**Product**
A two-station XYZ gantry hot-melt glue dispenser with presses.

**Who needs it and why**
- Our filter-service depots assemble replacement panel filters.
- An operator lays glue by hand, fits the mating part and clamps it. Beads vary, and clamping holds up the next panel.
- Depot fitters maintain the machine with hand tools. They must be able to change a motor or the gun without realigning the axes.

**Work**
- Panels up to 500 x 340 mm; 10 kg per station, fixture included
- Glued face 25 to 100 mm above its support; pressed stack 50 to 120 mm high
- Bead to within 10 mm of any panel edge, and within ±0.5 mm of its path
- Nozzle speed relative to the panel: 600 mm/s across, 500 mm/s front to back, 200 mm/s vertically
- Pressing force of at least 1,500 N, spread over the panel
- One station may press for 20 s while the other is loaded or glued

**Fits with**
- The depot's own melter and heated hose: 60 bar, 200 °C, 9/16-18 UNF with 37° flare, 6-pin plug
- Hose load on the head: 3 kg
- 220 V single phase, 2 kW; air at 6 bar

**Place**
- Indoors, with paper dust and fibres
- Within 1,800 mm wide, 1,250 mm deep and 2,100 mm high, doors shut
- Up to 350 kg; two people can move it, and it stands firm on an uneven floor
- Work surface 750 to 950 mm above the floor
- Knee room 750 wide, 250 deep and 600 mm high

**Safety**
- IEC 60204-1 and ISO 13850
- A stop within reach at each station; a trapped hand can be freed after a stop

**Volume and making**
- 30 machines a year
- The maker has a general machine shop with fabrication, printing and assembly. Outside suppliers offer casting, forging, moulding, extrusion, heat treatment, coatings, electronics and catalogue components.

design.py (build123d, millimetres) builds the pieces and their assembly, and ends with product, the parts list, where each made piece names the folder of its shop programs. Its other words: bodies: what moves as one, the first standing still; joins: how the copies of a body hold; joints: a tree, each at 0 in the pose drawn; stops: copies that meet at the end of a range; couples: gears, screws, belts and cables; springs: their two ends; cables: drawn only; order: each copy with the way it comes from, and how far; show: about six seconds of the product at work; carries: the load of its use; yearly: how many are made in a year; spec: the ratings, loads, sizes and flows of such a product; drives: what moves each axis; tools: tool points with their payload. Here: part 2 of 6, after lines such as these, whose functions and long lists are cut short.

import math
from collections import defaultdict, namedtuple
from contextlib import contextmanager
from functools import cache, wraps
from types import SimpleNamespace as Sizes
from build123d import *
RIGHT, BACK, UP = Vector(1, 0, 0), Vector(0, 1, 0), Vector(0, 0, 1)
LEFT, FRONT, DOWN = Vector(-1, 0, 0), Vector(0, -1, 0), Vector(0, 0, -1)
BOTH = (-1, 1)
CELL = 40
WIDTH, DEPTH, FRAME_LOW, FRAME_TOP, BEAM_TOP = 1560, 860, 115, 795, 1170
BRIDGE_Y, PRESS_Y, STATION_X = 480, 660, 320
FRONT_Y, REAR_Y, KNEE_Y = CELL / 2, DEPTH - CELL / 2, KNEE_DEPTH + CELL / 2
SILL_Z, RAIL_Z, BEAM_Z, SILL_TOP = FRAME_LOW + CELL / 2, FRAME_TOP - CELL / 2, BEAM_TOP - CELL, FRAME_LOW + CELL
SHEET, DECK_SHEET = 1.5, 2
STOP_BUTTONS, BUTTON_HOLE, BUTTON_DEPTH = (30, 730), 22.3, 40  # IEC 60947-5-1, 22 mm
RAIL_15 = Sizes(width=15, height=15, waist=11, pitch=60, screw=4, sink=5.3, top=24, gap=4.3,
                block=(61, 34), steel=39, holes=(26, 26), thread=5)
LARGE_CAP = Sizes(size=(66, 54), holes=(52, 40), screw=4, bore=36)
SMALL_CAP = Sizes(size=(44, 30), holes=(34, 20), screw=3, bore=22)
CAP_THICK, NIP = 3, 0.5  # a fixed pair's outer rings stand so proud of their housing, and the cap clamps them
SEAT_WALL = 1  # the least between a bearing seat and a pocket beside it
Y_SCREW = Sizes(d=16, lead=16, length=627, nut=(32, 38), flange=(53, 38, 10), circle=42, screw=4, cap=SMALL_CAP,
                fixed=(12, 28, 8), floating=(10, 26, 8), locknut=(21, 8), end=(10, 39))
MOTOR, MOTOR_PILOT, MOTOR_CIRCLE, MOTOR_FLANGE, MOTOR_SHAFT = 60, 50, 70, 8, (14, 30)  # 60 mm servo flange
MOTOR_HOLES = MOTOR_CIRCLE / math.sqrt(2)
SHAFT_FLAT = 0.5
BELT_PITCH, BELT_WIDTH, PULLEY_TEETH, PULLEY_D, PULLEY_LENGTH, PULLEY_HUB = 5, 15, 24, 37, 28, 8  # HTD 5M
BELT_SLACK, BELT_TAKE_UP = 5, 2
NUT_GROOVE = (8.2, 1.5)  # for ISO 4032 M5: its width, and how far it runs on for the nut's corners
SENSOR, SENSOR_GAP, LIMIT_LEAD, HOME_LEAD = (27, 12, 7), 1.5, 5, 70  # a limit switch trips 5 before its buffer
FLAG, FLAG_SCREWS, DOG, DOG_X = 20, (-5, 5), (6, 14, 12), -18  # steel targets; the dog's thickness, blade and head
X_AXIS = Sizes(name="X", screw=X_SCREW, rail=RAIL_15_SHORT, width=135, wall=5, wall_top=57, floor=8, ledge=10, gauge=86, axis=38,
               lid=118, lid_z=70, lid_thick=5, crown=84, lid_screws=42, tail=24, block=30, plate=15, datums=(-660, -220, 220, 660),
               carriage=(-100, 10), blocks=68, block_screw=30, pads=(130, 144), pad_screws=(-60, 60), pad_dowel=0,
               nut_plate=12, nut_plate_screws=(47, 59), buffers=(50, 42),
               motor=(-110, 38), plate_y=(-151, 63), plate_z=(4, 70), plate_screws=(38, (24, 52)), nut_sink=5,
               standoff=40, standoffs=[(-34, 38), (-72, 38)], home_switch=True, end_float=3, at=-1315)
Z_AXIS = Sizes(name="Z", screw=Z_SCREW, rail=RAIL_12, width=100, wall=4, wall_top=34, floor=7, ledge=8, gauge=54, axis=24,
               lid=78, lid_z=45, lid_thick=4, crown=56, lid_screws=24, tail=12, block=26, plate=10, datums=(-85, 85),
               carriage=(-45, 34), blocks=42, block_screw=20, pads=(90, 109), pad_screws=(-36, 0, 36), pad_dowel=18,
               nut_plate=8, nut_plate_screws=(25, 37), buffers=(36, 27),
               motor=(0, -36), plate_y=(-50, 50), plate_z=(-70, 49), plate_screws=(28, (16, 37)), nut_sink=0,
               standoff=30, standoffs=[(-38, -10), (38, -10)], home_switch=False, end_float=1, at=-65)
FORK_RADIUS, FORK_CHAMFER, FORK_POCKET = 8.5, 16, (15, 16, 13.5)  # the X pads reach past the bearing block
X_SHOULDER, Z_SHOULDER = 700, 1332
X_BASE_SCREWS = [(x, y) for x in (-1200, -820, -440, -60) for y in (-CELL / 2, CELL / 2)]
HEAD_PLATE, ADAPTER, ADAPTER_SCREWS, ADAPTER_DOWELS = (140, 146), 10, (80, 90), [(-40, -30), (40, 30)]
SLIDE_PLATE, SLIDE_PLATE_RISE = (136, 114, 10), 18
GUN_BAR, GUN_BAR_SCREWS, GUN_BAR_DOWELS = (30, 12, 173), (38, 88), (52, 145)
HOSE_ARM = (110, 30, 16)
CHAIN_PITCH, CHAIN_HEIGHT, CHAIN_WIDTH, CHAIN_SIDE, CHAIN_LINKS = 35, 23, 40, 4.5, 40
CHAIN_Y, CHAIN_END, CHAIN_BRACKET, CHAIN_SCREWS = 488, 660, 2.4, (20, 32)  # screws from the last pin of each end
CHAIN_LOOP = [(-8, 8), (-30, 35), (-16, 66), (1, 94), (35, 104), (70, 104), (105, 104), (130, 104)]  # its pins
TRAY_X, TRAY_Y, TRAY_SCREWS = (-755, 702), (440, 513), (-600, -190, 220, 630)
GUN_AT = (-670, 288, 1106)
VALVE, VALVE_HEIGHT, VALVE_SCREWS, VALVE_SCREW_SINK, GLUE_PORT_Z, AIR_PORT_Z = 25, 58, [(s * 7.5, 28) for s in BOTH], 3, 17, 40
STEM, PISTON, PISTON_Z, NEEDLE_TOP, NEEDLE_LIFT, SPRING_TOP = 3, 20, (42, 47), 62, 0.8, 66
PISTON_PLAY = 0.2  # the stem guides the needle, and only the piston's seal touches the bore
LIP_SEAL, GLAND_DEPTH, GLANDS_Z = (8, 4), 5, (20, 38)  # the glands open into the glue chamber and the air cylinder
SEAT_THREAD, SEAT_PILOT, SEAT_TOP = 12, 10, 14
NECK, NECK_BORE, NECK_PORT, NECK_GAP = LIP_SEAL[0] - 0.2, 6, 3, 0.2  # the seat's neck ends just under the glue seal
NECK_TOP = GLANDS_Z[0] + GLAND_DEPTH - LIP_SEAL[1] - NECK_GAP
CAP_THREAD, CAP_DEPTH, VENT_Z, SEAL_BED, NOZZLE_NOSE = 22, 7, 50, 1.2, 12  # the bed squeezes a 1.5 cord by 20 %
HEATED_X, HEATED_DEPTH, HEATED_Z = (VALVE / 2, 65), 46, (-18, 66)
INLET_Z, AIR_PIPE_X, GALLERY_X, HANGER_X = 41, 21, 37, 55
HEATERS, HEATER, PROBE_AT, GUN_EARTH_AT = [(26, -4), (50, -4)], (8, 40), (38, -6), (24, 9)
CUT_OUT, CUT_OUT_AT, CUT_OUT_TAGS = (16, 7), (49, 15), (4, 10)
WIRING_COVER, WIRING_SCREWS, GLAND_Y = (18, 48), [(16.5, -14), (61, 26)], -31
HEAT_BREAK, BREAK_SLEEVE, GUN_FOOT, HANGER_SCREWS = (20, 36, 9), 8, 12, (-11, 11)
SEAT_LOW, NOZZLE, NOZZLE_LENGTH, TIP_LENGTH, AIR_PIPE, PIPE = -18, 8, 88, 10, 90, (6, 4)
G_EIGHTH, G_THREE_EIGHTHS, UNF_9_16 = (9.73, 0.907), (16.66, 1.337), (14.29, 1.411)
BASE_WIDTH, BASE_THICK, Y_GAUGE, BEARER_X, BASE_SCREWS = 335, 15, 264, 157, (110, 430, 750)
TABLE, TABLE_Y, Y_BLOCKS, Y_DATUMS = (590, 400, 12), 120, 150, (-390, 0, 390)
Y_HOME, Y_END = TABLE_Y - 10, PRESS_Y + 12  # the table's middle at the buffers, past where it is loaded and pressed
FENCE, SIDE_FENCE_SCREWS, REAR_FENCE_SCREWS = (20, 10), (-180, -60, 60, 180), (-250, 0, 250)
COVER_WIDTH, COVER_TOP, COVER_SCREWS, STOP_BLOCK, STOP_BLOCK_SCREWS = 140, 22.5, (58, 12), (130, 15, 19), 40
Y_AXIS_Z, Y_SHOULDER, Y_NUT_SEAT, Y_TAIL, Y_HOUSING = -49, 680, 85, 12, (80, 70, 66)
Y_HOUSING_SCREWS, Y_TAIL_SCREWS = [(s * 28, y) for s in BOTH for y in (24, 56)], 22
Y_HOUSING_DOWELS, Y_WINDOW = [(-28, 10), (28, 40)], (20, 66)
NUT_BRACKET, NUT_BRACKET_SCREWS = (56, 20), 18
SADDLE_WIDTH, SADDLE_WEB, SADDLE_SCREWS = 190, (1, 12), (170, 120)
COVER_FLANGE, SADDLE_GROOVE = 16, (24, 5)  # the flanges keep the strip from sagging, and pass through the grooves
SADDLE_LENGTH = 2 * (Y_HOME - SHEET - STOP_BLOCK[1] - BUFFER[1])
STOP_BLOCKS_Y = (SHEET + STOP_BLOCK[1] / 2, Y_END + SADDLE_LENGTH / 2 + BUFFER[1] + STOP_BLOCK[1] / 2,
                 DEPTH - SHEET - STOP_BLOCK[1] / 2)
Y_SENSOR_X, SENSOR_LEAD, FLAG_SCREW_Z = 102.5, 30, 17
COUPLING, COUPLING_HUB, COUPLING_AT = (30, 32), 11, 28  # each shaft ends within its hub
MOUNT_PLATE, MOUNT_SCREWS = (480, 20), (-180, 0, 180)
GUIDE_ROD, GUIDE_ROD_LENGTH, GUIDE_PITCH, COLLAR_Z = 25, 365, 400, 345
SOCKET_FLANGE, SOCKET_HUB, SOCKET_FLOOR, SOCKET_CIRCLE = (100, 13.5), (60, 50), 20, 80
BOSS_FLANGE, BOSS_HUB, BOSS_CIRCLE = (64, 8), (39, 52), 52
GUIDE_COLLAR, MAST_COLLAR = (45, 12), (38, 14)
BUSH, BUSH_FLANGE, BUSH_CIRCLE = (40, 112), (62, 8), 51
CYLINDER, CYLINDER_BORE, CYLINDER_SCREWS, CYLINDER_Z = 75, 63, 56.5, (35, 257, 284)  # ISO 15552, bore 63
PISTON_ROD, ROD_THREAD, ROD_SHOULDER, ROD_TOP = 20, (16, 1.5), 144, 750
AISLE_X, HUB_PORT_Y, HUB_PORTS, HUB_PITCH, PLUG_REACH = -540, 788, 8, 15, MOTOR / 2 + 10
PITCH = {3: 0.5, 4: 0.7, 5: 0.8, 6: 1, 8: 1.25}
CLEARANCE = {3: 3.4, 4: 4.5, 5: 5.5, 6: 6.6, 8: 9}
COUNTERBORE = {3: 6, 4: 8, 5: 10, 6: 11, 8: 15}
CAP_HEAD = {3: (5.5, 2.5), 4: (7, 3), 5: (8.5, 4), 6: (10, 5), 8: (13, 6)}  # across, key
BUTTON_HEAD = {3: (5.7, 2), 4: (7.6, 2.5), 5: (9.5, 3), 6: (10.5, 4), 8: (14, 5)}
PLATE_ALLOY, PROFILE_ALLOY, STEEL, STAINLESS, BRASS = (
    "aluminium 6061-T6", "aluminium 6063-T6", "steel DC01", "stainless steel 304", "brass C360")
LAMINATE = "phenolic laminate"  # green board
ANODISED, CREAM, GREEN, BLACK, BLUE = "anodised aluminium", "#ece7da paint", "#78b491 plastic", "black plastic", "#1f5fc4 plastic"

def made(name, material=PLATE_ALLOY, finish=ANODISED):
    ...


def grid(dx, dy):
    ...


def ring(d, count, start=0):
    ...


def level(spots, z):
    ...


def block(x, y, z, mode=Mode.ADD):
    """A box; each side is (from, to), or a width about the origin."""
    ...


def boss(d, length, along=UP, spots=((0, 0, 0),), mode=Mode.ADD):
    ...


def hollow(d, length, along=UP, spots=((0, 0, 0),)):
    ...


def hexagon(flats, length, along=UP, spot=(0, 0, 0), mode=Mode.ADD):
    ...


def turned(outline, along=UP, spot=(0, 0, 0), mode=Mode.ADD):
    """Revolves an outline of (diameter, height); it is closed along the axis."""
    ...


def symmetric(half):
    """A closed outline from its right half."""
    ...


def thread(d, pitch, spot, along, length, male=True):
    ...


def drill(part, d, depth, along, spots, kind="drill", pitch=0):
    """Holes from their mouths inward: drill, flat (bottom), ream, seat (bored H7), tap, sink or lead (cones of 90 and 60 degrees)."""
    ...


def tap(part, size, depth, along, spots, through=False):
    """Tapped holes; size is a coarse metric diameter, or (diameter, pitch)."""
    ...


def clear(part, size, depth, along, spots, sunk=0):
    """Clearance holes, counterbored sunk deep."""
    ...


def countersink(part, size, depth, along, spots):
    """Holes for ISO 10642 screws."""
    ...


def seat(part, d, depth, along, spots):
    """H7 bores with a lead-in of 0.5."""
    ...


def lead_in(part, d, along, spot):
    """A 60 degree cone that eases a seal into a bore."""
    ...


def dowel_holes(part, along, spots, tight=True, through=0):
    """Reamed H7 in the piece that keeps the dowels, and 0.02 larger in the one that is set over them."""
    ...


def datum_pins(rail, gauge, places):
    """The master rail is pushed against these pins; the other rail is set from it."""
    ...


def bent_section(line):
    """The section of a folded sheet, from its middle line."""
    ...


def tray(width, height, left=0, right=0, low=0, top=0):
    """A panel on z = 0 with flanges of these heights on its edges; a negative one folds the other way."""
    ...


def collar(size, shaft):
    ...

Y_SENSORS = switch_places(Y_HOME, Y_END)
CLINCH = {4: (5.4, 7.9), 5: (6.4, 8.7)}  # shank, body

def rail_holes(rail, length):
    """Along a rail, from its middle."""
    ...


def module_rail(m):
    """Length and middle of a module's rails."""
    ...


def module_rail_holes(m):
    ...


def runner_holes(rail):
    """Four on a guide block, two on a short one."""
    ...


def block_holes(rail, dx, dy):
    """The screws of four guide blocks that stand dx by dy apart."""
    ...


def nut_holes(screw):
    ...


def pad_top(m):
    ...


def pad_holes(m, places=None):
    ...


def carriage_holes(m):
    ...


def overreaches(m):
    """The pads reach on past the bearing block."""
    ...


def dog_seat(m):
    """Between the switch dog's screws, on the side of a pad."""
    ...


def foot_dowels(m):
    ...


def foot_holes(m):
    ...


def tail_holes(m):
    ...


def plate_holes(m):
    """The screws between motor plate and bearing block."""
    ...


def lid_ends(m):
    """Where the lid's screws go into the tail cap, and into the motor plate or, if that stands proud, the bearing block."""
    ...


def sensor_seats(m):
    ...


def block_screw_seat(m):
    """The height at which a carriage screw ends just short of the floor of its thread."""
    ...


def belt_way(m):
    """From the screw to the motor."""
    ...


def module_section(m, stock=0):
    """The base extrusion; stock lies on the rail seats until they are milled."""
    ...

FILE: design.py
def module_base(m, mounting):
    with BuildPart() as base:
        extrude(Plane.YZ.offset(-m.screw.length) * module_section(m), m.screw.length + m.block)
        tap(base, m.rail.screw, m.ledge, DOWN, level(module_rail_holes(m), m.ledge), through=True)
        clear(base, 5, m.ledge, DOWN, level(foot_holes(m), m.ledge))
        dowel_holes(base, DOWN, level(foot_dowels(m), m.ledge), tight=False, through=m.ledge)
        dowel_holes(base, DOWN, [(module_rail(m)[1] + x, y, m.ledge) for x, y in datum_pins(m.rail, m.gauge, m.datums)], through=m.ledge)
        tap(base, 4, 10, RIGHT, [(-m.screw.length, y, z) for y, z in tail_holes(m)])
        tap(base, 3, m.wall, FRONT, sensor_seats(m), through=True)
        mounting(base)
    return base.part


def lid_section(m):
    with BuildSketch() as section:
        Polygon(*symmetric([(m.lid / 2, 0), (m.lid / 2, 2.5), (m.crown / 2, m.lid_thick)]), align=None)
        with Locations(*[(s * m.crown / 2, m.lid_thick) for s in BOTH]):  # a fine groove along each edge of the crown
            Circle(0.6, mode=Mode.SUBTRACT)
    return section.sketch


def module_lid(m):
    start, end = lid_ends(m)
    with BuildPart() as lid:
        extrude(Plane.YZ.offset(start - m.tail / 2) * lid_section(m), end - start + m.tail / 2 + 5.5)
        countersink(lid, 3, m.lid_thick, DOWN, [(x, s * m.lid_screws / 2, m.lid_thick) for x in (start, end) for s in BOTH])
    return lid.part


def module_carriage(m):
    """Stands on the four blocks, bridges the nut, and reaches round the lid with two pads."""
    low, waist, top = m.ledge + m.rail.top, m.wall_top + 1, m.lid_z - 2
    (tail, nose), (length, span), width, gap = m.carriage, m.pads, m.width - 2 * m.wall - 4, m.lid + 3
    with BuildPart() as carriage:
        with BuildSketch(Plane.XY.offset(waist)) as plan:
            Rectangle(length, span)
            Rectangle(-tail, width + 4, align=(Align.MAX, Align.CENTER))
            with Locations((nose + 2, 0)):
                Rectangle(length, gap, align=(Align.MIN, Align.CENTER), mode=Mode.SUBTRACT)
            fillet(plan.vertices().filter_by(lambda v: tail + 1 < v.X < length / 2 - 1 and abs(v.Y) < span / 2 - 1), FORK_RADIUS)
        extrude(amount=top - waist)
        block(m.carriage, width, (low, waist))
        for s in BOTH:
            block(length, (s * gap / 2, s * span / 2), (top, pad_top(m)))
        block((tail, length), m.screw.nut[0] + 1, (low, m.axis + m.screw.nut[0] / 2 + 0.5), Mode.SUBTRACT)
        clear(carriage, m.rail.screw, top - low, DOWN, level(carriage_holes(m), top), sunk=top - block_screw_seat(m))
        tap(carriage, 5, 10, DOWN, level(pad_holes(m), pad_top(m)))
        dowel_holes(carriage, DOWN, level(pad_holes(m, [m.pad_dowel]), pad_top(m)))
        tap(carriage, 3, 8, FRONT, [dog_seat(m) + RIGHT * x for x in FLAG_SCREWS])
        y, z = m.nut_plate_screws
        tap(carriage, m.screw.screw, 8 + 1.6 * PITCH[m.screw.screw], RIGHT, [(tail, s * y, z) for s in BOTH])
    return carriage.part


def nut_threads(part, screw, thick, z):
    """For the flange of a ball nut, along x."""
    tap(part, screw.screw, min(thick, 12), RIGHT, [(0, y, z + dz) for y, dz in nut_holes(screw)], through=thick <= 12)


def module_nut_plate(m):
    stem, ear = (m.gauge - m.rail.width) / 2 - 1.5, m.width / 2 - m.wall - 2
    low, step, top = m.floor + 2, m.ledge + m.rail.height + 4, m.lid_z - 2
    with BuildPart() as plate:
        with BuildSketch(Plane.YZ) as outline:
            Polygon(*symmetric([(stem, low), (stem, step), (ear, step), (ear, top)]), align=None)
            fillet(outline.vertices().group_by(Axis.Y)[1].sort_by(Axis.X)[1:3], 5.5)
        extrude(amount=m.nut_plate)
        seat(plate, m.screw.nut[0], m.nut_plate, RIGHT, [(0, 0, m.axis)])
        nut_threads(plate, m.screw, m.nut_plate, m.axis)
        y, z = m.nut_plate_screws
        clear(plate, m.screw.screw, m.nut_plate, RIGHT, [(0, s * y, z) for s in BOTH])
    return plate.part


def fixed_seat(part, screw, length, z):
    """Seat of a bearing pair along x, with the shoulder for its outer rings and the holes of its cap."""
    _, outer, width = screw.fixed
    drill(part, outer - 4, length - NIP, RIGHT, [(NIP, 0, z)], "flat")
    seat(part, outer, 2 * width - NIP, RIGHT, [(NIP, 0, z)])
    tap(part, screw.cap.screw, 10, RIGHT, [(NIP, y, z + dz) for y, dz in grid(*screw.cap.holes)])


def module_bearing_block(m):
    with BuildPart() as housing:
        block((NIP, m.block), m.width - 2 * m.wall - 1, (m.ledge, m.lid_z))
        if overreaches(m):
            chamfer(housing.edges().filter_by(Axis.X).group_by(Axis.Z)[-1], FORK_CHAMFER)
        fixed_seat(housing, m.screw, m.block, m.axis)
        tap(housing, 4, 8, RIGHT, [(NIP, s * m.buffers[0], m.buffers[1]) for s in BOTH])
        tap(housing, 5, 12, UP, level(foot_holes(m), m.ledge))
        dowel_holes(housing, UP, level(foot_dowels(m), m.ledge))
        tap(housing, 5, 12, LEFT, [(m.block, y, z) for y, z in plate_holes(m)])
        if lid_ends(m)[1] < m.block:
            tap(housing, 3, 7, DOWN, [(lid_ends(m)[1], s * m.lid_screws / 2, m.lid_z) for s in BOTH])
    return housing.part


def head_room(part, screw, z):
    """Pockets for the screw heads on the nut's flange, so that the buffers have room to give."""
    d = min(COUNTERBORE[screw.screw] + 1, screw.circle - screw.floating[1] - 2 * SEAT_WALL)
    drill(part, d, screw.screw + 0.5, LEFT, [(0, y, z + dz) for y, dz in nut_holes(screw)], "flat")


def module_tail_cap(m):
    _, outer, width = m.screw.floating
    with BuildPart() as cap:
        block((-m.tail, 0), m.width, (0, m.lid_z))
        chamfer(cap.edges().filter_by(Axis.X).group_by(Axis.Z)[-1], 6)
        seat(cap, outer, width + m.end_float, LEFT, [(0, 0, m.axis)])  # the outer ring floats
        tap(cap, 4, 7, LEFT, [(0, s * m.buffers[0], m.buffers[1]) for s in BOTH])
        clear(cap, 4, m.tail, LEFT, [(0, y, z) for y, z in tail_holes(m)])
        tap(cap, 3, 7, DOWN, [(-6, s * m.lid_screws / 2, m.lid_z) for s in BOTH])
        head_room(cap, m.screw, m.axis)
    return cap.part


def module_motor_plate(m, edge_holes=()):
    """The motor slides in to let the belt onto the screw's rimless pulley, and out to tension it."""
    turn, slot = 90 if belt_way(m).Z else 0, BELT_SLACK + BELT_TAKE_UP
    shift = belt_way(m).normalized() * (BELT_TAKE_UP - slot / 2)
    with BuildPart() as plate:
        block((0, m.plate), m.plate_y, m.plate_z)
        with BuildSketch(Plane.YZ):
            with Locations((m.motor[0] + shift.Y, m.motor[1] + shift.Z)):
                SlotCenterToCenter(slot, MOTOR_PILOT + 0.4, rotation=turn)
                with GridLocations(MOTOR_HOLES, MOTOR_HOLES, 2, 2):
                    SlotCenterToCenter(slot, CLEARANCE[5], rotation=turn)
        extrude(amount=m.plate, mode=Mode.SUBTRACT)
        if m.nut_sink:  # two grooves keep the motor's nuts under the belt's edge, and from turning
            width, run_on = NUT_GROOVE
            with BuildSketch(Plane.YZ.offset(m.plate)):
                with Locations(Location((m.motor[0] + shift.Y, m.motor[1] + shift.Z), turn)):
                    with GridLocations(1, MOTOR_HOLES, 1, 2):
                        SlotCenterToCenter(MOTOR_HOLES + slot + 2 * run_on, width)
            extrude(amount=-m.nut_sink, mode=Mode.SUBTRACT)
        if overreaches(m):
            width, height, depth = FORK_POCKET
            with BuildSketch(Plane.YZ):
                with Locations(*[(y, m.lid_z) for _, y in pad_holes(m, [0])]):
                    RectangleRounded(width, 2 * height, 5.5)
            extrude(amount=depth, mode=Mode.SUBTRACT)
        drill(plate, PULLEY_D + 6, m.plate, LEFT, [(m.plate, 0, m.axis)], "flat")
        clear(plate, 5, m.plate, LEFT, [(m.plate, y, z) for y, z in plate_holes(m)], sunk=5.5)
        tap(plate, 4, m.plate, LEFT, [(m.plate, y, z) for y, z in m.standoffs], through=True)
        if lid_ends(m)[1] > m.block:
            tap(plate, 3, 7, DOWN, [(m.plate / 2, s * m.lid_screws / 2, m.lid_z) for s in BOTH])
        if edge_holes:
            tap(plate, 4, 10, UP, [(m.plate / 2, y, m.plate_z[0]) for y in edge_holes])
    return plate.part


def module_belt_cover(m):
    (y0, y1), (z0, z1) = m.plate_y, m.plate_z
    with BuildPart() as cover:
        tray(y1 - y0, z1 - z0, *[m.standoff + SHEET - 0.3] * 4)
        clear(cover, 4, SHEET, UP, [((y0 + y1) / 2 - y, z - (z0 + z1) / 2, 0) for y, z in m.standoffs])
    return cover.part


def bearing_cap(cap):
    with BuildPart() as plate:
        block(*cap.size, (0, CAP_THICK))
        fillet(plate.edges().filter_by(Axis.Z), 3)
        drill(plate, cap.bore, CAP_THICK, UP, [(0, 0, 0)])
        clear(plate, cap.screw, CAP_THICK, UP, level(grid(*cap.holes), 0))
    return plate.part


HEAD_X, HEAD_Y = X_SHOULDER + X_AXIS.at, BRIDGE_Y - pad_top(X_AXIS) - ADAPTER
TRAY_Z, TRAY_EDGE = BEAM_Z + X_AXIS.width / 2, 7
CHAIN_Z, CHAIN_START = TRAY_Z + SHEET + CHAIN_HEIGHT / 2, CHAIN_END - CHAIN_LINKS * CHAIN_PITCH
CHAIN_TOP = Vector(CHAIN_START + CHAIN_LOOP[-1][0], CHAIN_Y, CHAIN_Z + CHAIN_LOOP[-1][1])
HANGER_AT = Vector(HEAD_X, HEAD_Y - Z_AXIS.plate_z[0], Z_SHOULDER + Z_AXIS.block + Z_AXIS.plate / 2)
HANGER_HOLES = (-39, 39)
BAR_LOW = HEATED_Z[1] + HEAT_BREAK[2] + GUN_FOOT  # above the gun's origin
BAR_ON_SLIDE = GUN_AT[2] + BAR_LOW - Z_SHOULDER - Z_AXIS.at
BAR_Y = HEAD_Y - pad_top(Z_AXIS) - SLIDE_PLATE[2] - GUN_BAR[1] / 2 - GUN_AT[1]


@made("X base", PROFILE_ALLOY)
def make_x_base():
    def mounting(base):
        countersink(base, 6, X_AXIS.floor, DOWN, level(X_BASE_SCREWS, X_AXIS.floor))
        spots = [(x - X_SHOULDER, X_AXIS.width / 2, BRIDGE_Y - TRAY_Y[0] - TRAY_EDGE) for x in TRAY_SCREWS]
        tap(base, 4, X_AXIS.wall, FRONT, spots, through=True)
    return module_base(X_AXIS, mounting)


@made("Z base", PROFILE_ALLOY)
def make_z_base():
    def mounting(base):
        screws, dowels = ([(BEAM_Z - Z_SHOULDER + z, -x, Z_AXIS.ledge) for x, z in spots] for spots in (grid(*ADAPTER_SCREWS), ADAPTER_DOWELS))
        tap(base, 5, Z_AXIS.ledge, DOWN, screws, through=True)
        dowel_holes(base, DOWN, dowels, tight=False, through=Z_AXIS.ledge)
    return module_base(Z_AXIS, mounting)


@made("X lid", PROFILE_ALLOY)
def make_x_lid():
    return module_lid(X_AXIS)


@made("Z lid", PROFILE_ALLOY)
def make_z_lid():
    return module_lid(Z_AXIS)


@made("X carriage")
def make_x_carriage():
    return module_carriage(X_AXIS)


@made("Z carriage")
def make_z_carriage():
    return module_carriage(Z_AXIS)


@made("X nut plate")
def make_x_nut_plate():
    return module_nut_plate(X_AXIS)


@made("Z nut plate")
def make_z_nut_plate():
    return module_nut_plate(Z_AXIS)


@made("X bearing block")
def make_x_bearing_block():
    return module_bearing_block(X_AXIS)


@made("Z bearing block")
def make_z_bearing_block():
    return module_bearing_block(Z_AXIS)


@made("X tail cap")
def make_x_tail_cap():
    return module_tail_cap(X_AXIS)


@made("Z tail cap")
def make_z_tail_cap():
    return module_tail_cap(Z_AXIS)


@made("X motor plate")
def make_x_motor_plate():
    return module_motor_plate(X_AXIS)


@made("Z motor plate")
def make_z_motor_plate():
    return module_motor_plate(Z_AXIS, HANGER_HOLES)


@made("X belt cover", STAINLESS, "stainless steel")
def make_x_belt_cover():
    return module_belt_cover(X_AXIS)


@made("Z belt cover", "aluminium 5052-H32")
def make_z_belt_cover():
    return module_belt_cover(Z_AXIS)


@made("Large bearing cap", STAINLESS, "stainless steel")
def make_large_bearing_cap():
    return bearing_cap(LARGE_CAP)


@made("Small bearing cap", STAINLESS, "stainless steel")
def make_small_bearing_cap():
    return bearing_cap(SMALL_CAP)


@made("Head plate")
def make_head_plate():
    """Joins the Z base to the pads of the X carriage."""
    with BuildPart() as plate:
        block(*HEAD_PLATE, (0, ADAPTER))
        fillet(plate.edges().filter_by(Axis.Z), 2)
        clear(plate, 5, ADAPTER, DOWN, level(pad_holes(X_AXIS), ADAPTER), sunk=5.5)
        clear(plate, 5, ADAPTER, UP, level(grid(*ADAPTER_SCREWS), 0), sunk=5.5)
        dowel_holes(plate, UP, level(pad_holes(X_AXIS, [X_AXIS.pad_dowel]), 0), tight=False)
        dowel_holes(plate, DOWN, level(ADAPTER_DOWELS, ADAPTER))
    return plate.part


@made("Slide plate")
def make_slide_plate():
    """On its upper three pairs of holes the plate sets the gun one step lower."""
    length, width, thick = SLIDE_PLATE
    step, dowel = Z_AXIS.pad_screws[-1], Z_AXIS.pad_dowel
    with BuildPart() as plate:
        block((SLIDE_PLATE_RISE - length / 2, SLIDE_PLATE_RISE + length / 2), width, (0, thick))
        fillet(plate.edges().filter_by(Axis.Z), 2)
        clear(plate, 5, thick, DOWN, level(pad_holes(Z_AXIS, [*Z_AXIS.pad_screws, 2 * step]), thick), sunk=5.5)
        dowel_holes(plate, UP, level(pad_holes(Z_AXIS, [dowel, dowel + step]), 0), tight=False)
        tap(plate, 6, thick, DOWN, [(BAR_ON_SLIDE + z, 0, thick) for z in GUN_BAR_SCREWS], through=True)
        dowel_holes(plate, DOWN, [(BAR_ON_SLIDE + z, 0, thick) for z in GUN_BAR_DOWELS])
    return plate.part


@made("Switch dog", "mild steel S235", "zinc steel")
def make_switch_dog():  # on a carriage's pad; its blade passes over the faces of the switches
    thick, blade, head = DOG
    face = SENSOR[2] + SENSOR_GAP - (X_AXIS.pads[1] - X_AXIS.width) / 2
    with BuildPart() as dog:
        block(FLAG, (0, thick), head)
        block(FLAG, (face, thick), (-head / 2 - blade, 0))
        clear(dog, 3, thick, BACK, [(x, 0, 0) for x in FLAG_SCREWS])
    return dog.part


@made("Chain tray", STAINLESS, "stainless steel")
def make_chain_tray():
    width = TRAY_Y[1] - TRAY_Y[0]
    with BuildPart() as shelf:
        section = bent_section([(0, SHEET / 2), (width, SHEET / 2), (width, 14)])
        extrude(Plane.YZ.offset(TRAY_X[0]) * section, TRAY_X[1] - TRAY_X[0])
        clear(shelf, 4, SHEET, UP, [(x, TRAY_EDGE, 0) for x in TRAY_SCREWS])
        clear(shelf, 4, SHEET, UP, [(CHAIN_END + x, CHAIN_Y - TRAY_Y[0], 0) for x in CHAIN_SCREWS])
    return shelf.part


@made("Chain hanger", STAINLESS, "stainless steel")
def make_chain_hanger():  # hangs from the Z motor plate and carries the chain's moving end
    end = CHAIN_TOP - HANGER_AT - UP * (CHAIN_HEIGHT / 2)
    with BuildPart() as hanger:
        line = [(SHEET / 2, 6), (SHEET / 2, end.Z - SHEET / 2), (end.Y + CHAIN_WIDTH / 2, end.Z - SHEET / 2)]
        extrude(Plane.YZ * bent_section(line), 46, both=True)
        clear(hanger, 4, SHEET, BACK, [(x, 0, 0) for x in HANGER_HOLES])
        clear(hanger, 4, SHEET, DOWN, [end + RIGHT * x for x in CHAIN_SCREWS])
    return hanger.part


# ---------------------------------------------------------------- glue gun

@made("Gun bar")
def make_gun_bar():
    width, thick, length = GUN_BAR
    with BuildPart() as bar:
        block(width, thick, (0, length))
        clear(bar, 6, thick, BACK, [(0, -thick / 2, z) for z in GUN_BAR_SCREWS], sunk=5.5)
        dowel_holes(bar, FRONT, [(0, thick / 2, z) for z in GUN_BAR_DOWELS], tight=False)
        tap(bar, 4, 10, UP, [(s * 5, 0, 0) for s in BOTH])
        tap(bar, 5, 12, DOWN, [(s * 8, 0, length) for s in BOTH])
    return bar.part


@made("Hose arm")
def make_hose_arm():
    """The heated hose is strapped to the eye at its end."""
    length, width, thick = HOSE_ARM
    x, y = -GUN_BAR[0] / 2, GUN_BAR[1] / 2 + 2
    with BuildPart() as arm:
        block((x, x + length), (y - width, y), (0, thick))
        fillet(arm.edges().filter_by(Axis.Z), 2)
        clear(arm, 5, thick, DOWN, [(s * 8, 0, thick) for s in BOTH], sunk=5.5)
        drill(arm, 16, thick, DOWN, [(x + length - width / 2, y - width / 2, thick)])
    return arm.part


@made("Gun foot")
def make_gun_foot():
    with BuildPart() as foot:
        block(HEAT_BREAK[0], (-HEAT_BREAK[1] / 2, BAR_Y + GUN_BAR[1] / 2), (0, GUN_FOOT))
        clear(foot, 5, GUN_FOOT, DOWN, [(0, y, GUN_FOOT) for y in HANGER_SCREWS], sunk=5.5)
        clear(foot, 4, GUN_FOOT, DOWN, [(s * 5, BAR_Y, GUN_FOOT) for s in BOTH])
    return foot.part


@made("Heat break", "PTFE", "#e4e2c4 plastic")
def make_heat_break():
    """Good for 260 C; two steel sleeves take the screws' force, so that it can't creep loose."""
    width, length, thick = HEAT_BREAK
    with BuildPart() as spacer:
        block(width, length, (0, thick))
        drill(spacer, BREAK_SLEEVE + 0.2, thick, DOWN, [(0, y, thick) for y in HANGER_SCREWS])
    return spacer.part


@made("Heated block", finish="#8a8580 anodised aluminium")
def make_heated_block():
    """Glue runs from the filter down the gallery to the valve; air comes down beside it."""
    (left, right), (low, top), front = HEATED_X, HEATED_Z, -HEATED_DEPTH / 2
    with BuildPart() as body:
        block(HEATED_X, HEATED_DEPTH, HEATED_Z)
        tap(body, UNF_9_16, 12, LEFT, [(right, 0, INLET_Z)])  # 9/16-18 UNF hose port
        drill(body, 10, right - GALLERY_X + 4, LEFT, [(right, 0, INLET_Z)])
        drill(body, 17.6, SEAL_BED, LEFT, [(right, 0, INLET_Z)], "flat")  # O-ring 14.5 x 1.5
        drill(body, 5, INLET_Z - low - 3, UP, [(GALLERY_X, 0, low)])
        tap(body, 6, 8, UP, [(GALLERY_X, 0, low)])
        drill(body, 3, GALLERY_X - left, RIGHT, [(left, 0, GLUE_PORT_Z)])
        tap(body, G_EIGHTH, 8, DOWN, [(AIR_PIPE_X, 0, top)])  # G1/8
        drill(body, 4, top - AIR_PORT_Z + 2, DOWN, [(AIR_PIPE_X, 0, top)])
        drill(body, 3, AIR_PIPE_X - left, RIGHT, [(left, 0, AIR_PORT_Z)])
        drill(body, 8.5, SEAL_BED, RIGHT, [(left, 0, z) for z in (GLUE_PORT_Z, AIR_PORT_Z)], "flat")  # O-rings 5 x 1.5
        tap(body, 4, 10, RIGHT, [(left, y, z) for y, z in VALVE_SCREWS])
        tap(body, 5, 11, DOWN, [(HANGER_X, y, top) for y in HANGER_SCREWS])
        drill(body, *HEATER, BACK, [(x, front, z) for x, z in HEATERS], "ream")
        tap(body, 4, HEATERS[0][1] - low - 3, UP, [(x, 0, low) for x, _ in HEATERS], through=True)
        tap(body, 4, 12, BACK, [(x, front, z) for x, z in (PROBE_AT, CUT_OUT_AT, GUN_EARTH_AT)])
        tap(body, 3, 8, BACK, [(x, front, z) for x, z in WIRING_SCREWS])
    return body.part


@made("Wiring cover")
def make_wiring_cover():
    (thick, height), (left, right), low = WIRING_COVER, HEATED_X, HEATED_Z[0]
    with BuildPart() as cover:
        block(HEATED_X, (-thick, 0), (low, low + height))
        with BuildSketch(Plane.XZ):
            with Locations(((left + right) / 2, low + height / 2)):
                RectangleRounded(right - left - 10, height - 8, 10)
        extrude(amount=thick - 3, mode=Mode.SUBTRACT)
        clear(cover, 3, thick, FRONT, [(x, 0, z) for x, z in WIRING_SCREWS])
        drill(cover, COUNTERBORE[3], 3.5, BACK, [(x, -thick, z) for x, z in WIRING_SCREWS], "flat")
        tap(cover, (10, 1), 6, LEFT, [(right, GLAND_Y + HEATED_DEPTH / 2, 0)], through=True)
    return cover.part


@made("Valve body", "stainless steel 303", "#5f4a40 steel")
def make_valve_body():
    """Each lip seal is pressed down its gland, and its pressure keeps it on the gland's floor."""
    top, (chamber, cylinder) = (0, 0, VALVE_HEIGHT), GLANDS_Z
    with BuildPart() as body:
        block(VALVE, VALVE, (0, VALVE_HEIGHT))
        tap(body, (CAP_THREAD, 1), CAP_DEPTH, DOWN, [top])
        drill(body, PISTON, VALVE_HEIGHT - cylinder, DOWN, [top], "seat")
        lead_in(body, PISTON, DOWN, (0, 0, VALVE_HEIGHT - CAP_DEPTH - 2.5))
        tap(body, (SEAT_THREAD, 1), 7.5, UP, [(0, 0, 0)])
        drill(body, SEAT_PILOT, chamber, UP, [(0, 0, 0)], "seat")
        for z, way in zip(GLANDS_Z, (UP, DOWN)):
            drill(body, LIP_SEAL[0], GLAND_DEPTH, way, [(0, 0, z)], "seat")
            lead_in(body, LIP_SEAL[0], way, (0, 0, z))
        drill(body, STEM, cylinder - chamber - 2 * GLAND_DEPTH + 0.5, UP, [(0, 0, chamber + GLAND_DEPTH)], "ream")
        drill(body, 2.5, VALVE / 2, LEFT, [(VALVE / 2, 0, z) for z in (GLUE_PORT_Z, AIR_PORT_Z)])
        drill(body, 2, VALVE / 2, RIGHT, [(-VALVE / 2, 0, sum(GLANDS_Z) / 2)])  # weep hole between the seals
        drill(body, 1.5, VALVE / 2, FRONT, [(0, VALVE / 2, VENT_Z)])  # vents the spring chamber above the piston's way
        drill(body, 17.6, SEAL_BED, UP, [(0, 0, 0)], "flat")  # O-ring 14.5 x 1.5
        clear(body, 4, VALVE, RIGHT, [(-VALVE / 2, y, z) for y, z in VALVE_SCREWS], sunk=VALVE_SCREW_SINK)
    return body.part


NEEDLE = [(1, SEAT_TOP - 0.8), (STEM - 0.04, SEAT_TOP + 0.18), (STEM - 0.04, PISTON_Z[0]), (PISTON - PISTON_PLAY, PISTON_Z[0]),
          (PISTON - PISTON_PLAY, PISTON_Z[1]), (6, PISTON_Z[1]), (6, NEEDLE_TOP - 0.5), (5, NEEDLE_TOP)]
PISTON_GROOVE = (PISTON - 2.6, sum(PISTON_Z) / 2, 2)  # root, middle, width


@made("Valve needle", "stainless steel 303", "chrome")
def make_valve_needle():  # needle and air piston in one; the plain stem and its cone are ground and hard-chromed
    root, z, width = PISTON_GROOVE
    with BuildPart() as needle:
        turned(NEEDLE)
        with BuildSketch(Plane.XY.offset(z)):
            Circle(PISTON)
            Circle(root / 2, mode=Mode.SUBTRACT)
        extrude(amount=width / 2, both=True, mode=Mode.SUBTRACT)
    return needle.part


# The spring gives 112 N shut and 126 N open, a tenth less when hot. Glue at 60 bar lifts the stem with 42 N, and air at 6 bar
# the piston with 184 N: either way about 60 N are left, twice the drag of the seals.
SPRING = Sizes(wire=2.2, outer=16, coils=4.5, free=25.5, fitted=SPRING_TOP - PISTON_Z[1])


@made("Valve spring", STAINLESS, "stainless steel")
def make_valve_spring():
    with BuildPart() as spring:
        boss(SPRING.outer, SPRING.fitted)
        hollow(SPRING.outer - 2 * SPRING.wire, SPRING.fitted)
    return spring.part


VALVE_CAP = [(CAP_THREAD - 1.4, -5.5), (CAP_THREAD, -4.8), (CAP_THREAD, -1.5), (CAP_THREAD - 1.4, -1.5), (CAP_THREAD - 1.4, 0),
             (24, 0), (24, 3), (20, 3), (20, 13), (18, 14)]
VALVE_SEAT = [(14, SEAT_LOW), (16, SEAT_LOW + 1), (16, -4), (21, -4), (21, 0), (SEAT_THREAD - 1.4, 0), (SEAT_THREAD - 1.4, 1.5),
              (SEAT_THREAD, 1.5), (SEAT_THREAD, 6), (SEAT_PILOT - 0.03, 7), (SEAT_PILOT - 0.03, SEAT_TOP - 0.5), (SEAT_PILOT - 1, SEAT_TOP),
              (NECK, SEAT_TOP), (NECK, NECK_TOP)]
NOZZLE_TUBE = [(NOZZLE - 1, -NOZZLE_LENGTH), (NOZZLE, 2 - NOZZLE_LENGTH), (NOZZLE, 7.3), (NOZZLE - 1.4, 8),
               (NOZZLE - 1.4, NOZZLE_NOSE)]
NOZZLE_TIP = [(2, -TIP_LENGTH), (7, -4), (7, 0), (3.8, 0), (3.8, 1.5), (5, 1.5), (5, 5.4), (3.8, 6)]
NOZZLE_BORE, SEAT_HEXAGON = 4, (14, 12)
CAP_FLATS, NOZZLE_FLATS, TIP_FLATS = (17, (10, 14)), (7, (-76, -66)), (6, (-TIP_LENGTH, -0.8))  # across, and from where to where


def spanner_flats(across, heights):
    for s in BOTH:
        block(2 * VALVE, (s * across / 2, s * VALVE), heights, Mode.SUBTRACT)


@made("Valve cap", "stainless steel 303", "stainless steel")
def make_valve_cap():
    low, top = VALVE_CAP[0][1], VALVE_CAP[-1][1]
    with BuildPart() as cap:
        turned(VALVE_CAP)
        spanner_flats(*CAP_FLATS)
        thread(CAP_THREAD, 1, (0, 0, low), UP, 4)
        drill(cap, SPRING.outer + 0.6, SPRING_TOP - VALVE_HEIGHT - low, UP, [(0, 0, low)], "flat")
        tap(cap, 5, 6, DOWN, [(0, 0, top)], through=True)
    return cap.part


@made("Valve seat", BRASS, "brass")
def make_valve_seat():
    """Its pilot centres the cone in the valve body, and its cross-drilled neck keeps the glue seal in its gland."""
    top, (flats, length) = (0, 0, SEAT_TOP), SEAT_HEXAGON
    with BuildPart() as body:
        turned(VALVE_SEAT)
        with BuildSketch(Plane.XY.offset(SEAT_LOW)):
            Circle(flats)
            RegularPolygon(flats / 2, 6, major_radius=False, mode=Mode.SUBTRACT)
        extrude(amount=length, mode=Mode.SUBTRACT)
        thread(SEAT_THREAD, 1, (0, 0, 6.5), DOWN, 5)
        drill(body, NECK_BORE, NECK_TOP - SEAT_TOP, DOWN, [(0, 0, NECK_TOP)], "flat")
        drill(body, NECK_PORT, NECK, LEFT, [(NECK / 2, 0, GLUE_PORT_Z)])
        drill(body, 2, SEAT_TOP - SEAT_LOW - NOZZLE_NOSE + 0.5, DOWN, [top])
        drill(body, 2.6, 0.3, DOWN, [top], "sink")
        drill(body, NOZZLE - 1, NOZZLE_NOSE, UP, [(0, 0, SEAT_LOW)], "flat")  # the nozzle's nose seals on this floor, brass on brass
        drill(body, NOZZLE, NOZZLE_NOSE - 1.6, UP, [(0, 0, SEAT_LOW)], "tap", 1)
        thread(NOZZLE, 1, (0, 0, SEAT_LOW), UP, NOZZLE_NOSE - 1.6, male=False)
    return body.part


@made("Nozzle", BRASS, "brass")
def make_nozzle():
    top = (0, 0, NOZZLE_TUBE[-1][1])
    with BuildPart() as tube:
        turned(NOZZLE_TUBE)
        spanner_flats(*NOZZLE_FLATS)
        hollow(NOZZLE_BORE, 2 * NOZZLE_LENGTH, DOWN, [top])
        thread(NOZZLE, 1, (0, 0, NOZZLE_TUBE[-2][1]), DOWN, 10)
        tap(tube, 5, 8, UP, [(0, 0, -NOZZLE_LENGTH)])
    return tube.part


@made("Nozzle tip", BRASS, "brass")
def make_nozzle_tip():
    top = (0, 0, NOZZLE_TIP[-1][1])
    with BuildPart() as tip:
        turned(NOZZLE_TIP)
        spanner_flats(*TIP_FLATS)
        thread(5, PITCH[5], top, DOWN, 4.5)
        drill(tip, 2, 11, DOWN, [top])
        drill(tip, 1, TIP_LENGTH - 4, UP, [(0, 0, -TIP_LENGTH)])
    return tip.part

@made("Air pipe", STAINLESS, "stainless steel")
def make_air_pipe():
    """Keeps the solenoid valve away from the heat."""
    with BuildPart() as pipe:
        boss(PIPE[0], AIR_PIPE)
        hollow(PIPE[1], AIR_PIPE)
    return pipe.part


# ---------------------------------------------------------------- shuttles

Y_RAIL_HOLES = [(s * Y_GAUGE / 2, DEPTH / 2 + y) for s in BOTH for y in rail_holes(RAIL_15, DEPTH)]
Y_TAIL_FACE = Y_SHOULDER - Y_SCREW.length
Y_DRIVE_HOLES = [*[(s * Y_TAIL_SCREWS, Y_TAIL_FACE - Y_TAIL / 2) for s in BOTH], *[(x, Y_SHOULDER + y) for x, y in Y_HOUSING_SCREWS]]
BASE_HOLES = [(s * BEARER_X, y) for s in BOTH for y in BASE_SCREWS]
STOP_BLOCK_HOLES = [(s * STOP_BLOCK_SCREWS, y) for s in BOTH for y in STOP_BLOCKS_Y]
Y_DROP = -BASE_THICK - Y_AXIS_Z  # the screw's axis under the base
BRACKET_Y = Y_NUT_SEAT + NUT_BRACKET[1] / 2 - TABLE_Y
SIDE_FENCE_X, REAR_FENCE_AT = (FENCE[0] - TABLE[0]) / 2, (FENCE[0] / 2, (TABLE[1] - FENCE[0]) / 2)
FENCE_HOLES = [*[(SIDE_FENCE_X, y) for y in SIDE_FENCE_SCREWS], *[(REAR_FENCE_AT[0] + x, REAR_FENCE_AT[1]) for x in REAR_FENCE_SCREWS]]


@made("Shuttle base")
def make_shuttle_base():
    with BuildPart() as base:
        with BuildSketch():
            Rectangle(BASE_WIDTH, DEPTH, align=(Align.CENTER, Align.MIN))
            with Locations((0, (Y_HOME + Y_END) / 2 + BRACKET_Y)):  # the nut bracket runs in this slot
                RectangleRounded(NUT_BRACKET[0] + 6, Y_END - Y_HOME + NUT_BRACKET[1] + 32, 9, mode=Mode.SUBTRACT)
        extrude(amount=-BASE_THICK)
        tap(base, 4, 9, DOWN, level(Y_RAIL_HOLES, 0))
        tap(base, 5, BASE_THICK, DOWN, level(STOP_BLOCK_HOLES, 0), through=True)
        tap(base, 3, 8, DOWN, [(Y_SENSOR_X, y, 0) for y in Y_SENSORS])
        drill(base, 9, BASE_THICK, DOWN, [(Y_SENSOR_X, y + SENSOR_LEAD, 0) for y in Y_SENSORS])
        clear(base, 5, BASE_THICK, DOWN, level(Y_DRIVE_HOLES, 0), sunk=5.5)
        dowel_holes(base, DOWN, [(x, Y_SHOULDER + y, 0) for x, y in Y_HOUSING_DOWELS], tight=False, through=BASE_THICK)
        dowel_holes(base, DOWN, [(-x, DEPTH / 2 + y, 0) for y, x in datum_pins(RAIL_15, Y_GAUGE, Y_DATUMS)])
        clear(base, 6, BASE_THICK, DOWN, level(BASE_HOLES, 0), sunk=6.5)
    return base.part


@made("Y motor housing")
def make_y_motor_housing():  # fixed bearing, coupling window and motor flange in one block
    (length, width, height), (start, end) = Y_HOUSING, Y_WINDOW
    with BuildPart() as housing:
        with BuildSketch(Plane.XY.offset(Y_DROP)):
            with Locations((NIP, 0)):
                Rectangle(length - NIP, width, align=(Align.MIN, Align.CENTER))
            with Locations((start, 0)):
                RectangleRounded(end - start, 42, 9, align=(Align.MIN, Align.CENTER), mode=Mode.SUBTRACT)
        extrude(amount=-height)
        tap(housing, 5, 13, DOWN, [(y, x, Y_DROP) for x, y in Y_HOUSING_SCREWS])
        dowel_holes(housing, DOWN, [(y, -x, Y_DROP) for x, y in Y_HOUSING_DOWELS])
        fixed_seat(housing, Y_SCREW, start + 1, 0)
        drill(housing, COUPLING[0] + 3, length - end + 3, LEFT, [(length, 0, 0)], "flat")
        seat(housing, MOTOR_PILOT, 4, LEFT, [(length, 0, 0)])
        tap(housing, 5, 10, LEFT, [(length, y, z) for y, z in grid(MOTOR_HOLES, MOTOR_HOLES)])
    return housing.part


@made("Y tail block")
def make_y_tail_block():
    _, outer, width = Y_SCREW.floating
    with BuildPart() as tail:
        block((-Y_TAIL, 0), 60, (-20, Y_DROP))
        seat(tail, outer, width + 1, LEFT, [(0, 0, 0)])  # the outer ring floats
        tap(tail, 5, 13, DOWN, [(-Y_TAIL / 2, s * Y_TAIL_SCREWS, Y_DROP) for s in BOTH])
        head_room(tail, Y_SCREW, 0)
    return tail.part


@made("Y nut bracket")
def make_y_nut_bracket():  # the nut floats in the bore, and finds the screw's line before its flange is tightened
    (width, thick), top = NUT_BRACKET, SADDLE_WEB[0] - Y_AXIS_Z
    with BuildPart() as bracket:
        block((0, thick), width, (-22, top))
        drill(bracket, Y_SCREW.nut[0] + 1, thick, RIGHT, [(0, 0, 0)], "flat")
        nut_threads(bracket, Y_SCREW, thick, 0)
        tap(bracket, 5, 14, DOWN, [(thick / 2, s * NUT_BRACKET_SCREWS, top) for s in BOTH])
    return bracket.part


@made("Saddle")
def make_saddle():
    """Passes under the cover strip and rises to the table on both sides of it."""
    low, web = SADDLE_WEB
    with BuildPart() as saddle:
        block(SADDLE_WIDTH, SADDLE_LENGTH, (low, RAIL_15.top))
        block(COVER_WIDTH + 8, SADDLE_LENGTH, (web, RAIL_15.top), Mode.SUBTRACT)
        (width, floor), edge = SADDLE_GROOVE, COVER_WIDTH / 2 + 4
        for s in BOTH:
            block((s * (edge - width), s * edge), SADDLE_LENGTH, (floor, web), Mode.SUBTRACT)
        tap(saddle, 5, 12, DOWN, level(grid(*SADDLE_SCREWS), RAIL_15.top))
        clear(saddle, 5, web - low, DOWN, [(s * NUT_BRACKET_SCREWS, BRACKET_Y, web) for s in BOTH], sunk=5.5)
        tap(saddle, 3, 8, LEFT, [(SADDLE_WIDTH / 2, y, FLAG_SCREW_Z) for y in FLAG_SCREWS])
    return saddle.part


@made("Switch flag", "galvanised steel DX51D", "zinc steel")
def make_switch_flag():  # on the saddle's side; its foot passes over the faces of the switches
    foot, reach = SENSOR[2] + SENSOR_GAP + SHEET / 2, Y_SENSOR_X + SENSOR[1] / 2 + 0.5 - SADDLE_WIDTH / 2
    with BuildPart() as flag:
        extrude(Plane.XZ * bent_section([(SHEET / 2, FLAG_SCREW_Z + 5), (SHEET / 2, foot), (reach, foot)]), FLAG / 2, both=True)
        clear(flag, 3, SHEET, RIGHT, [(0, y, FLAG_SCREW_Z) for y in FLAG_SCREWS])
    return flag.part


@made("Stop block")
def make_stop_block():  # carries a buffer, an end of the cover strip, or both
    width, thick, height = STOP_BLOCK
    with BuildPart() as stop:
        block(width, thick, (0, height))
        clear(stop, 5, height, DOWN, [(s * STOP_BLOCK_SCREWS, 0, height) for s in BOTH], sunk=5.5)
        tap(stop, 4, thick, BACK, [(0, -thick / 2, height / 2)], through=True)
        tap(stop, 3, 8, BACK, [(s * COVER_SCREWS[0], -thick / 2, COVER_SCREWS[1]) for s in BOTH])
    return stop.part


@made("Cover strip", STAINLESS, "stainless steel")
def make_cover_strip():
    with BuildPart() as cover:
        tray(COVER_WIDTH, DEPTH, COVER_FLANGE, COVER_FLANGE, COVER_TOP - 0.5, COVER_TOP - 0.5)
        for end in BOTH:
            clear(cover, 3, SHEET, FRONT * end, [(s * COVER_SCREWS[0], end * DEPTH / 2, COVER_TOP - COVER_SCREWS[1]) for s in BOTH])
    return cover.part


@made("Table", LAMINATE, GREEN)
def make_table():
    width, depth, thick = TABLE
    with BuildPart() as table:
        block(width, depth, (0, thick))
        fillet(table.edges().filter_by(Axis.Z), 2)
        clear(table, 4, thick, DOWN, level(block_holes(RAIL_15, Y_GAUGE, Y_BLOCKS), thick), sunk=4.4)
        clear(table, 5, thick, DOWN, level(grid(*SADDLE_SCREWS), thick), sunk=5.5)
        tap(table, 5, thick, DOWN, level(FENCE_HOLES, thick), through=True)
    return table.part


def fence(length, screws):
    width, height = FENCE
    with BuildPart() as bar:
        block(length, width, (0, height))
        clear(bar, 5, height, DOWN, [(x, 0, height) for x in screws], sunk=5.5)
    return bar.part


@made("Side fence")
def make_side_fence():
    return fence(TABLE[1], SIDE_FENCE_SCREWS)


@made("Rear fence")
def make_rear_fence():
    return fence(TABLE[0] - FENCE[0], REAR_FENCE_SCREWS)


# ---------------------------------------------------------------- presses

GUIDES = [(s * GUIDE_PITCH / 2, 0) for s in BOTH]
SOCKET_HOLES = [(x + a, b) for x, _ in GUIDES for a, b in ring(SOCKET_CIRCLE, 6)]
BUSH_HOLES = [(x + a, b) for x, _ in GUIDES for a, b in ring(BUSH_CIRCLE, 4, 45)]
MOUNT_HOLES = [(x, y - PRESS_Y) for x in MOUNT_SCREWS for y in (BRIDGE_Y + CELL / 2, REAR_Y)]


@made("Press mount")
def make_press_mount():  # spans from the bridge beam to the press beam
    width, thick = MOUNT_PLATE
    with BuildPart() as plate:
        block(width, (BRIDGE_Y + 2 - PRESS_Y, DEPTH - 2 - PRESS_Y), (0, thick))
        fillet(plate.edges().filter_by(Axis.Z), 5)
        seat(plate, 45, thick, UP, [(0, 0, 0)])
        seat(plate, BUSH[0], thick, UP, level(GUIDES, 0))
        clear(plate, 8, thick, UP, level(grid(CYLINDER_SCREWS, CYLINDER_SCREWS), 0))
        clear(plate, 6, thick, UP, level(MOUNT_HOLES, 0))
        tap(plate, 5, 11, UP, level(BUSH_HOLES, 0))
    return plate.part


@made("Press plate", LAMINATE, GREEN)
def make_press_plate():
    width, depth, thick = TABLE
    with BuildPart() as plate:
        block(width, depth, (-thick, 0))
        fillet(plate.edges().filter_by(Axis.Z), 2)
        tap(plate, 6, thick, UP, level(SOCKET_HOLES, -thick), through=True)
        tap(plate, 5, thick, UP, level(ring(BOSS_CIRCLE, 4, 45), -thick), through=True)
    return plate.part


def flanged_hub(flange, hub):
    (d, thick), (neck, height) = flange, hub
    return [(d - 1, 0), (d, 0.5), (d, thick - 1), (d - 2, thick), (neck, thick), (neck, height - 1), (neck - 2, height)]


@made("Rod socket")
def make_rod_socket():
    with BuildPart() as socket:
        turned(flanged_hub(SOCKET_FLANGE, SOCKET_HUB))
        seat(socket, GUIDE_ROD, SOCKET_HUB[1] - SOCKET_FLOOR, DOWN, [(0, 0, SOCKET_HUB[1])])
        clear(socket, 8, SOCKET_FLOOR, UP, [(0, 0, 0)], sunk=9)
        clear(socket, 6, SOCKET_FLANGE[1], UP, level(ring(SOCKET_CIRCLE, 6), 0))
    return socket.part


@made("Press boss")
def make_press_boss():
    with BuildPart() as hub:
        turned(flanged_hub(BOSS_FLANGE, BOSS_HUB))
        tap(hub, ROD_THREAD, 28, DOWN, [(0, 0, BOSS_HUB[1])])
        clear(hub, 5, BOSS_FLANGE[1], UP, level(ring(BOSS_CIRCLE, 4, 45), 0))
    return hub.part


GUIDE_SHAFT = [(GUIDE_ROD - 2, 0), (GUIDE_ROD, 1), (GUIDE_ROD, GUIDE_ROD_LENGTH - 1), (GUIDE_ROD - 2, GUIDE_ROD_LENGTH)]


@made("Guide rod", "hardened shaft steel", "ground steel")
def make_guide_rod():  # shafting, ground to g6 as sold
    with BuildPart() as rod:
        turned(GUIDE_SHAFT)
        tap(rod, 8, 18, UP, [(0, 0, 0)])
    return rod.part


@made("Stop collar")
def make_stop_collar():
    return collar(GUIDE_COLLAR, GUIDE_ROD)


# ---------------------------------------------------------------- standard parts

STANDARDS = {"Cap": "ISO4762", "Button": "ISO7380", "Countersunk": "ISO10642", "Set": "ISO4026", "Hexagon": "ISO4017"}


@cache
def make_screw(kind, d, length):
    with BuildPart() as screw:
        shank = [(d - 0.8, -length), (d, 0.4 - length), (d, 0)]
        if kind == "Cap":
            head, key = CAP_HEAD[d]
            turned([*shank, (head, 0), (head, 0.9 * d), (0.9 * head, d)])
            hexagon(key, 0.55 * d, DOWN, (0, 0, d), Mode.SUBTRACT)
        elif kind == "Button":
            head, key = BUTTON_HEAD[d]
            turned([*shank, (head, 0), (head, 0.1 * d), (0.8 * head, 0.35 * d), (0.48 * head, 0.55 * d)])
            hexagon(key, 0.35 * d, DOWN, (0, 0, 0.55 * d), Mode.SUBTRACT)
        elif kind == "Countersunk":
            turned([*shank[:2], (d, -0.62 * d), (2.24 * d, 0)])
            hexagon(BUTTON_HEAD[d][1], 0.4 * d, DOWN, mode=Mode.SUBTRACT)
        elif kind == "Set":
            turned(shank)
            hexagon(d / 2, d / 2, DOWN, mode=Mode.SUBTRACT)
        else:
            turned(shank)
            hexagon(13, 5.3)
    return screw.part


def nut(d, flats, height):
    with BuildPart() as body:
        hexagon(flats, height)
        hollow(d, height)
    return body.part


def sleeve(bore, d, height):
    with BuildPart() as body:
        boss(d, height)
        hollow(bore, height)
    return body.part


def o_ring(bore, cord):
    with BuildPart() as body:
        Torus((bore + cord) / 2, cord / 2)
    return body.part


def clinch_nut(d):
    shank, body = CLINCH[d]
    with BuildPart() as insert:
        turned([(shank, -0.9), (shank, 0), (body, 0), (body, 2)])
        Hole(d / 2)
    return insert.part


def hammer_nut(d):
    """Turned and tight: its shoulders bear under the lips at z = 0, and the slot runs along x."""
    with BuildPart() as body:
        with BuildSketch(Plane.YZ):
            Polygon(*symmetric([(7, -5), (9.5, -2.5), (9.5, 0)]), align=None)
        extrude(amount=3.9, both=True)
        for length, height, mode in ((19, -5, Mode.INTERSECT), (7.8, 2.2, Mode.ADD)):
            with BuildSketch() as plan:
                Rectangle(7.8, length)
                fillet([v for v in plan.vertices() if v.X * v.Y > 0], 3.6)
            extrude(amount=height, mode=mode)
        Hole(d / 2)
        thread(d, PITCH[d], (0, 0, 2.2), DOWN, 7.2, male=False)
    return body.part


def standoff(d, flats, length):
    with BuildPart() as post:
        hexagon(flats, length)
        boss(d, 6, DOWN)
        thread(d, PITCH[d], (0, 0, 0), DOWN, 6)
        tap(post, d, 2 * d + 1, DOWN, [(0, 0, length)])
    return post.part


def bearing_ring(size, inner):
    bore, outer, width = size
    race = bore + 0.32 * (outer - bore)
    return sleeve(bore, race, width) if inner else sleeve(race + 0.6, outer, width)


def rail_section(rail, play=0):
    half, waist, high = rail.width / 2 + play, rail.waist / 2 + play, rail.height
    with BuildSketch(Plane.YZ) as section:
        Polygon(*symmetric([(half, 0), (half, 0.4 * high), (waist, 0.55 * high), (waist, 0.65 * high), (half, 0.8 * high),
                            (half, high + play)]), align=None)
    return section.sketch


def guide_rail(rail, length):
    with BuildPart() as bar:
        extrude(rail_section(rail), length / 2, both=True)
        with Locations(*[(x, 0, rail.height) for x in rail_holes(rail, length)]):
            CounterBoreHole(CLEARANCE[rail.screw] / 2, CAP_HEAD[rail.screw][0] / 2 + 0.25, rail.sink)
    return bar.part


def guide_block(rail):
    length, width = rail.block
    with BuildPart() as runner:
        block(rail.steel, width, (rail.gap, rail.top))
        block(length, width - 1, (rail.gap, rail.top - 0.5))  # end caps with wipers
        extrude(rail_section(rail, 0.05), length, both=True, mode=Mode.SUBTRACT)
        tap(runner, rail.screw, rail.thread, DOWN, level(runner_holes(rail), rail.top), through=True)
    return runner.part


def shaft_flat(d, end, length):
    block((end - length, end), (-d, SHAFT_FLAT - d / 2), d, Mode.SUBTRACT)


def ball_screw(screw):
    """Along x: the shoulder at 0, the thread before it, the fixed journal and drive end after it."""
    (journal, _, width), (tail, _, tail_width), (end, reach) = screw.fixed, screw.floating, screw.end
    start, locked = -screw.length - tail_width, 2 * width + screw.locknut[1] + 1
    with BuildPart() as shaft:
        turned([(tail - 1, start), (tail, start + 0.5), (tail, -screw.length), (tail + 4, -screw.length), (screw.d, 2 - screw.length),
                (screw.d, 0), (journal, 0), (journal, locked), (end, locked), (end, reach - 0.5), (end - 0.8, reach)], RIGHT)
        shaft_flat(end, reach, reach - locked - 1)
        thread(screw.d, screw.lead, (0, 0, 0), LEFT, screw.length - 2)
        thread(journal, 1, (locked, 0, 0), LEFT, screw.locknut[1] + 2)
    return shaft.part


def ball_nut(screw):
    """Along x, with the flange's seat at 0."""
    (d, length), (flange, flats, thick) = screw.nut, screw.flange
    with BuildPart() as body:
        turned([(flange, -thick), (flange, 0), (d - 0.04, 0), (d - 0.04, length - thick - 0.8), (d - 1.6, length - thick)], RIGHT)
        block(2 * length, 2 * flange, flats, Mode.INTERSECT)
        hollow(screw.d + 0.1, length, RIGHT, [(-thick, 0, 0)])
        clear(body, screw.screw, thick, LEFT, [(0, y, z) for y, z in nut_holes(screw)])
        thread(screw.d, screw.lead, (2 - thick, 0, 0), RIGHT, length - 4, male=False)
    return body.part


def locknut(screw):
    d, height = screw.locknut
    journal, outer, _ = screw.fixed
    nose = journal + 0.3 * (outer - journal)  # bears on the inner ring only
    with BuildPart() as body:
        turned([(nose, 0), (nose, 1), (d, 1), (d, height)])
        block(3, d, (height - 2, height), Mode.SUBTRACT)
        tap(body, (journal, 1), height, UP, [(0, 0, 0)], through=True)
    return body.part


def servo_stator(length):
    """Flange on x = 0, shaft toward +x, plugs toward -y."""
    with BuildPart() as motor:
        block((-length, 0), MOTOR, MOTOR)
        chamfer(motor.edges().filter_by(Axis.X), 2)
        with BuildSketch(Plane.YZ.offset(-MOTOR_FLANGE)):  # ways for the flange screws
            with GridLocations(MOTOR, MOTOR, 2, 2):
                RectangleRounded(22, 22, 5)
        extrude(amount=-length, mode=Mode.SUBTRACT)
        with BuildSketch(Plane.YZ.offset(-38), Plane.YZ.offset(24 - length)):  # seams of end shield and encoder cap
            Rectangle(MOTOR + 2, MOTOR + 2)
            Rectangle(MOTOR - 1.5, MOTOR - 1.5, mode=Mode.SUBTRACT)
        extrude(amount=1, mode=Mode.SUBTRACT)
        for x in motor_plugs(length):
            block((x - 9, x + 9), (-PLUG_REACH, -MOTOR / 2), 22)
        turned([(44, 0), (42, 2)], LEFT, (-length, 0, 0))  # boss on the encoder cap
        boss(MOTOR_PILOT - 0.04, 3, RIGHT)
        hollow(MOTOR_SHAFT[0] + 0.1, length - 6, LEFT, [(3, 0, 0)])
        hollow(31, 42, LEFT, [(-14, 0, 0)])
        clear(motor, 5, MOTOR_FLANGE, LEFT, [(0, y, z) for y, z in grid(MOTOR_HOLES, MOTOR_HOLES)])
    return motor.part


def motor_plugs(length):
    """Along the motor: the power plug and the encoder plug."""
    return 40 - length, 12 - length


def servo_rotor(length):
    d, reach = MOTOR_SHAFT
    with BuildPart() as rotor:
        turned([(d, 10 - length), (d, -55.9), (30, -55.9), (30, -14.1), (d, -14.1), (d, reach - 0.5), (d - 0.8, reach)], RIGHT)
        shaft_flat(d, reach, reach - 5)
    return rotor.part


PULLEY_MIDDLE, TOOTH_CIRCLE = (PULLEY_HUB + PULLEY_LENGTH) / 2, PULLEY_D / 2 - 0.5


def pulley(bore, rims=False):
    with BuildPart() as wheel:
        turned([(27, 0), (27, PULLEY_HUB), (PULLEY_D, PULLEY_HUB), (PULLEY_D, PULLEY_LENGTH)])
        if rims:
            boss(PULLEY_D + 5, 1.5, UP, [(0, 0, PULLEY_HUB), (0, 0, PULLEY_LENGTH - 1.5)])
        with BuildSketch(Plane.XY.offset(PULLEY_MIDDLE)):
            with PolarLocations(TOOTH_CIRCLE, PULLEY_TEETH):
                Circle(1.6)
        extrude(amount=PULLEY_LENGTH - PULLEY_MIDDLE - 1.5 * rims, both=True, mode=Mode.SUBTRACT)
        Hole(bore / 2 + 0.01)
        tap(wheel, 5, 14.5 - bore / 2, LEFT, [(13.5, 0, PULLEY_HUB / 2)], through=True)
    return wheel.part


def belt(centres):
    wrap = ring(2 * TOOTH_CIRCLE, PULLEY_TEETH)
    teeth = [(x + centres * (x > 0), y) for x, y in wrap if abs(x) > 1]
    teeth += [(x, s * TOOTH_CIRCLE) for s in BOTH for x in range(0, round(centres) + 1, BELT_PITCH)]
    with BuildPart() as loop:
        with BuildSketch():
            with Locations((centres / 2, 0)):
                SlotCenterToCenter(centres, PULLEY_D + 3.4)
                SlotCenterToCenter(centres, PULLEY_D, mode=Mode.SUBTRACT)
            with Locations(*teeth):
                Circle(1.4)
        extrude(amount=BELT_WIDTH / 2, both=True)
    return loop.part


def button_cap():
    with BuildPart() as cap:
        turned([(22.5, 7), (22.5, 12), (20, 13)])
    return cap.part


def button_barrel(height):
    """The collar of a 22 mm device."""
    turned([(22, -12), (22, 0), (29.5, 0), (29.5, height - 1.5), (27, height)])
    hollow(22.5, 5, DOWN, [(0, 0, height)])
    thread(22, 1.5, (0, 0, 0), DOWN, 12)


def contact_block():
    with BuildPart() as contacts:
        boss(29, 6, DOWN, [(0, 0, -SHEET)])
        block(36, 25, (-BUTTON_DEPTH, -SHEET - 6))
        tap(contacts, (22, 1.5), 12, DOWN, [(0, 0, -SHEET)], through=True)
    return contacts.part
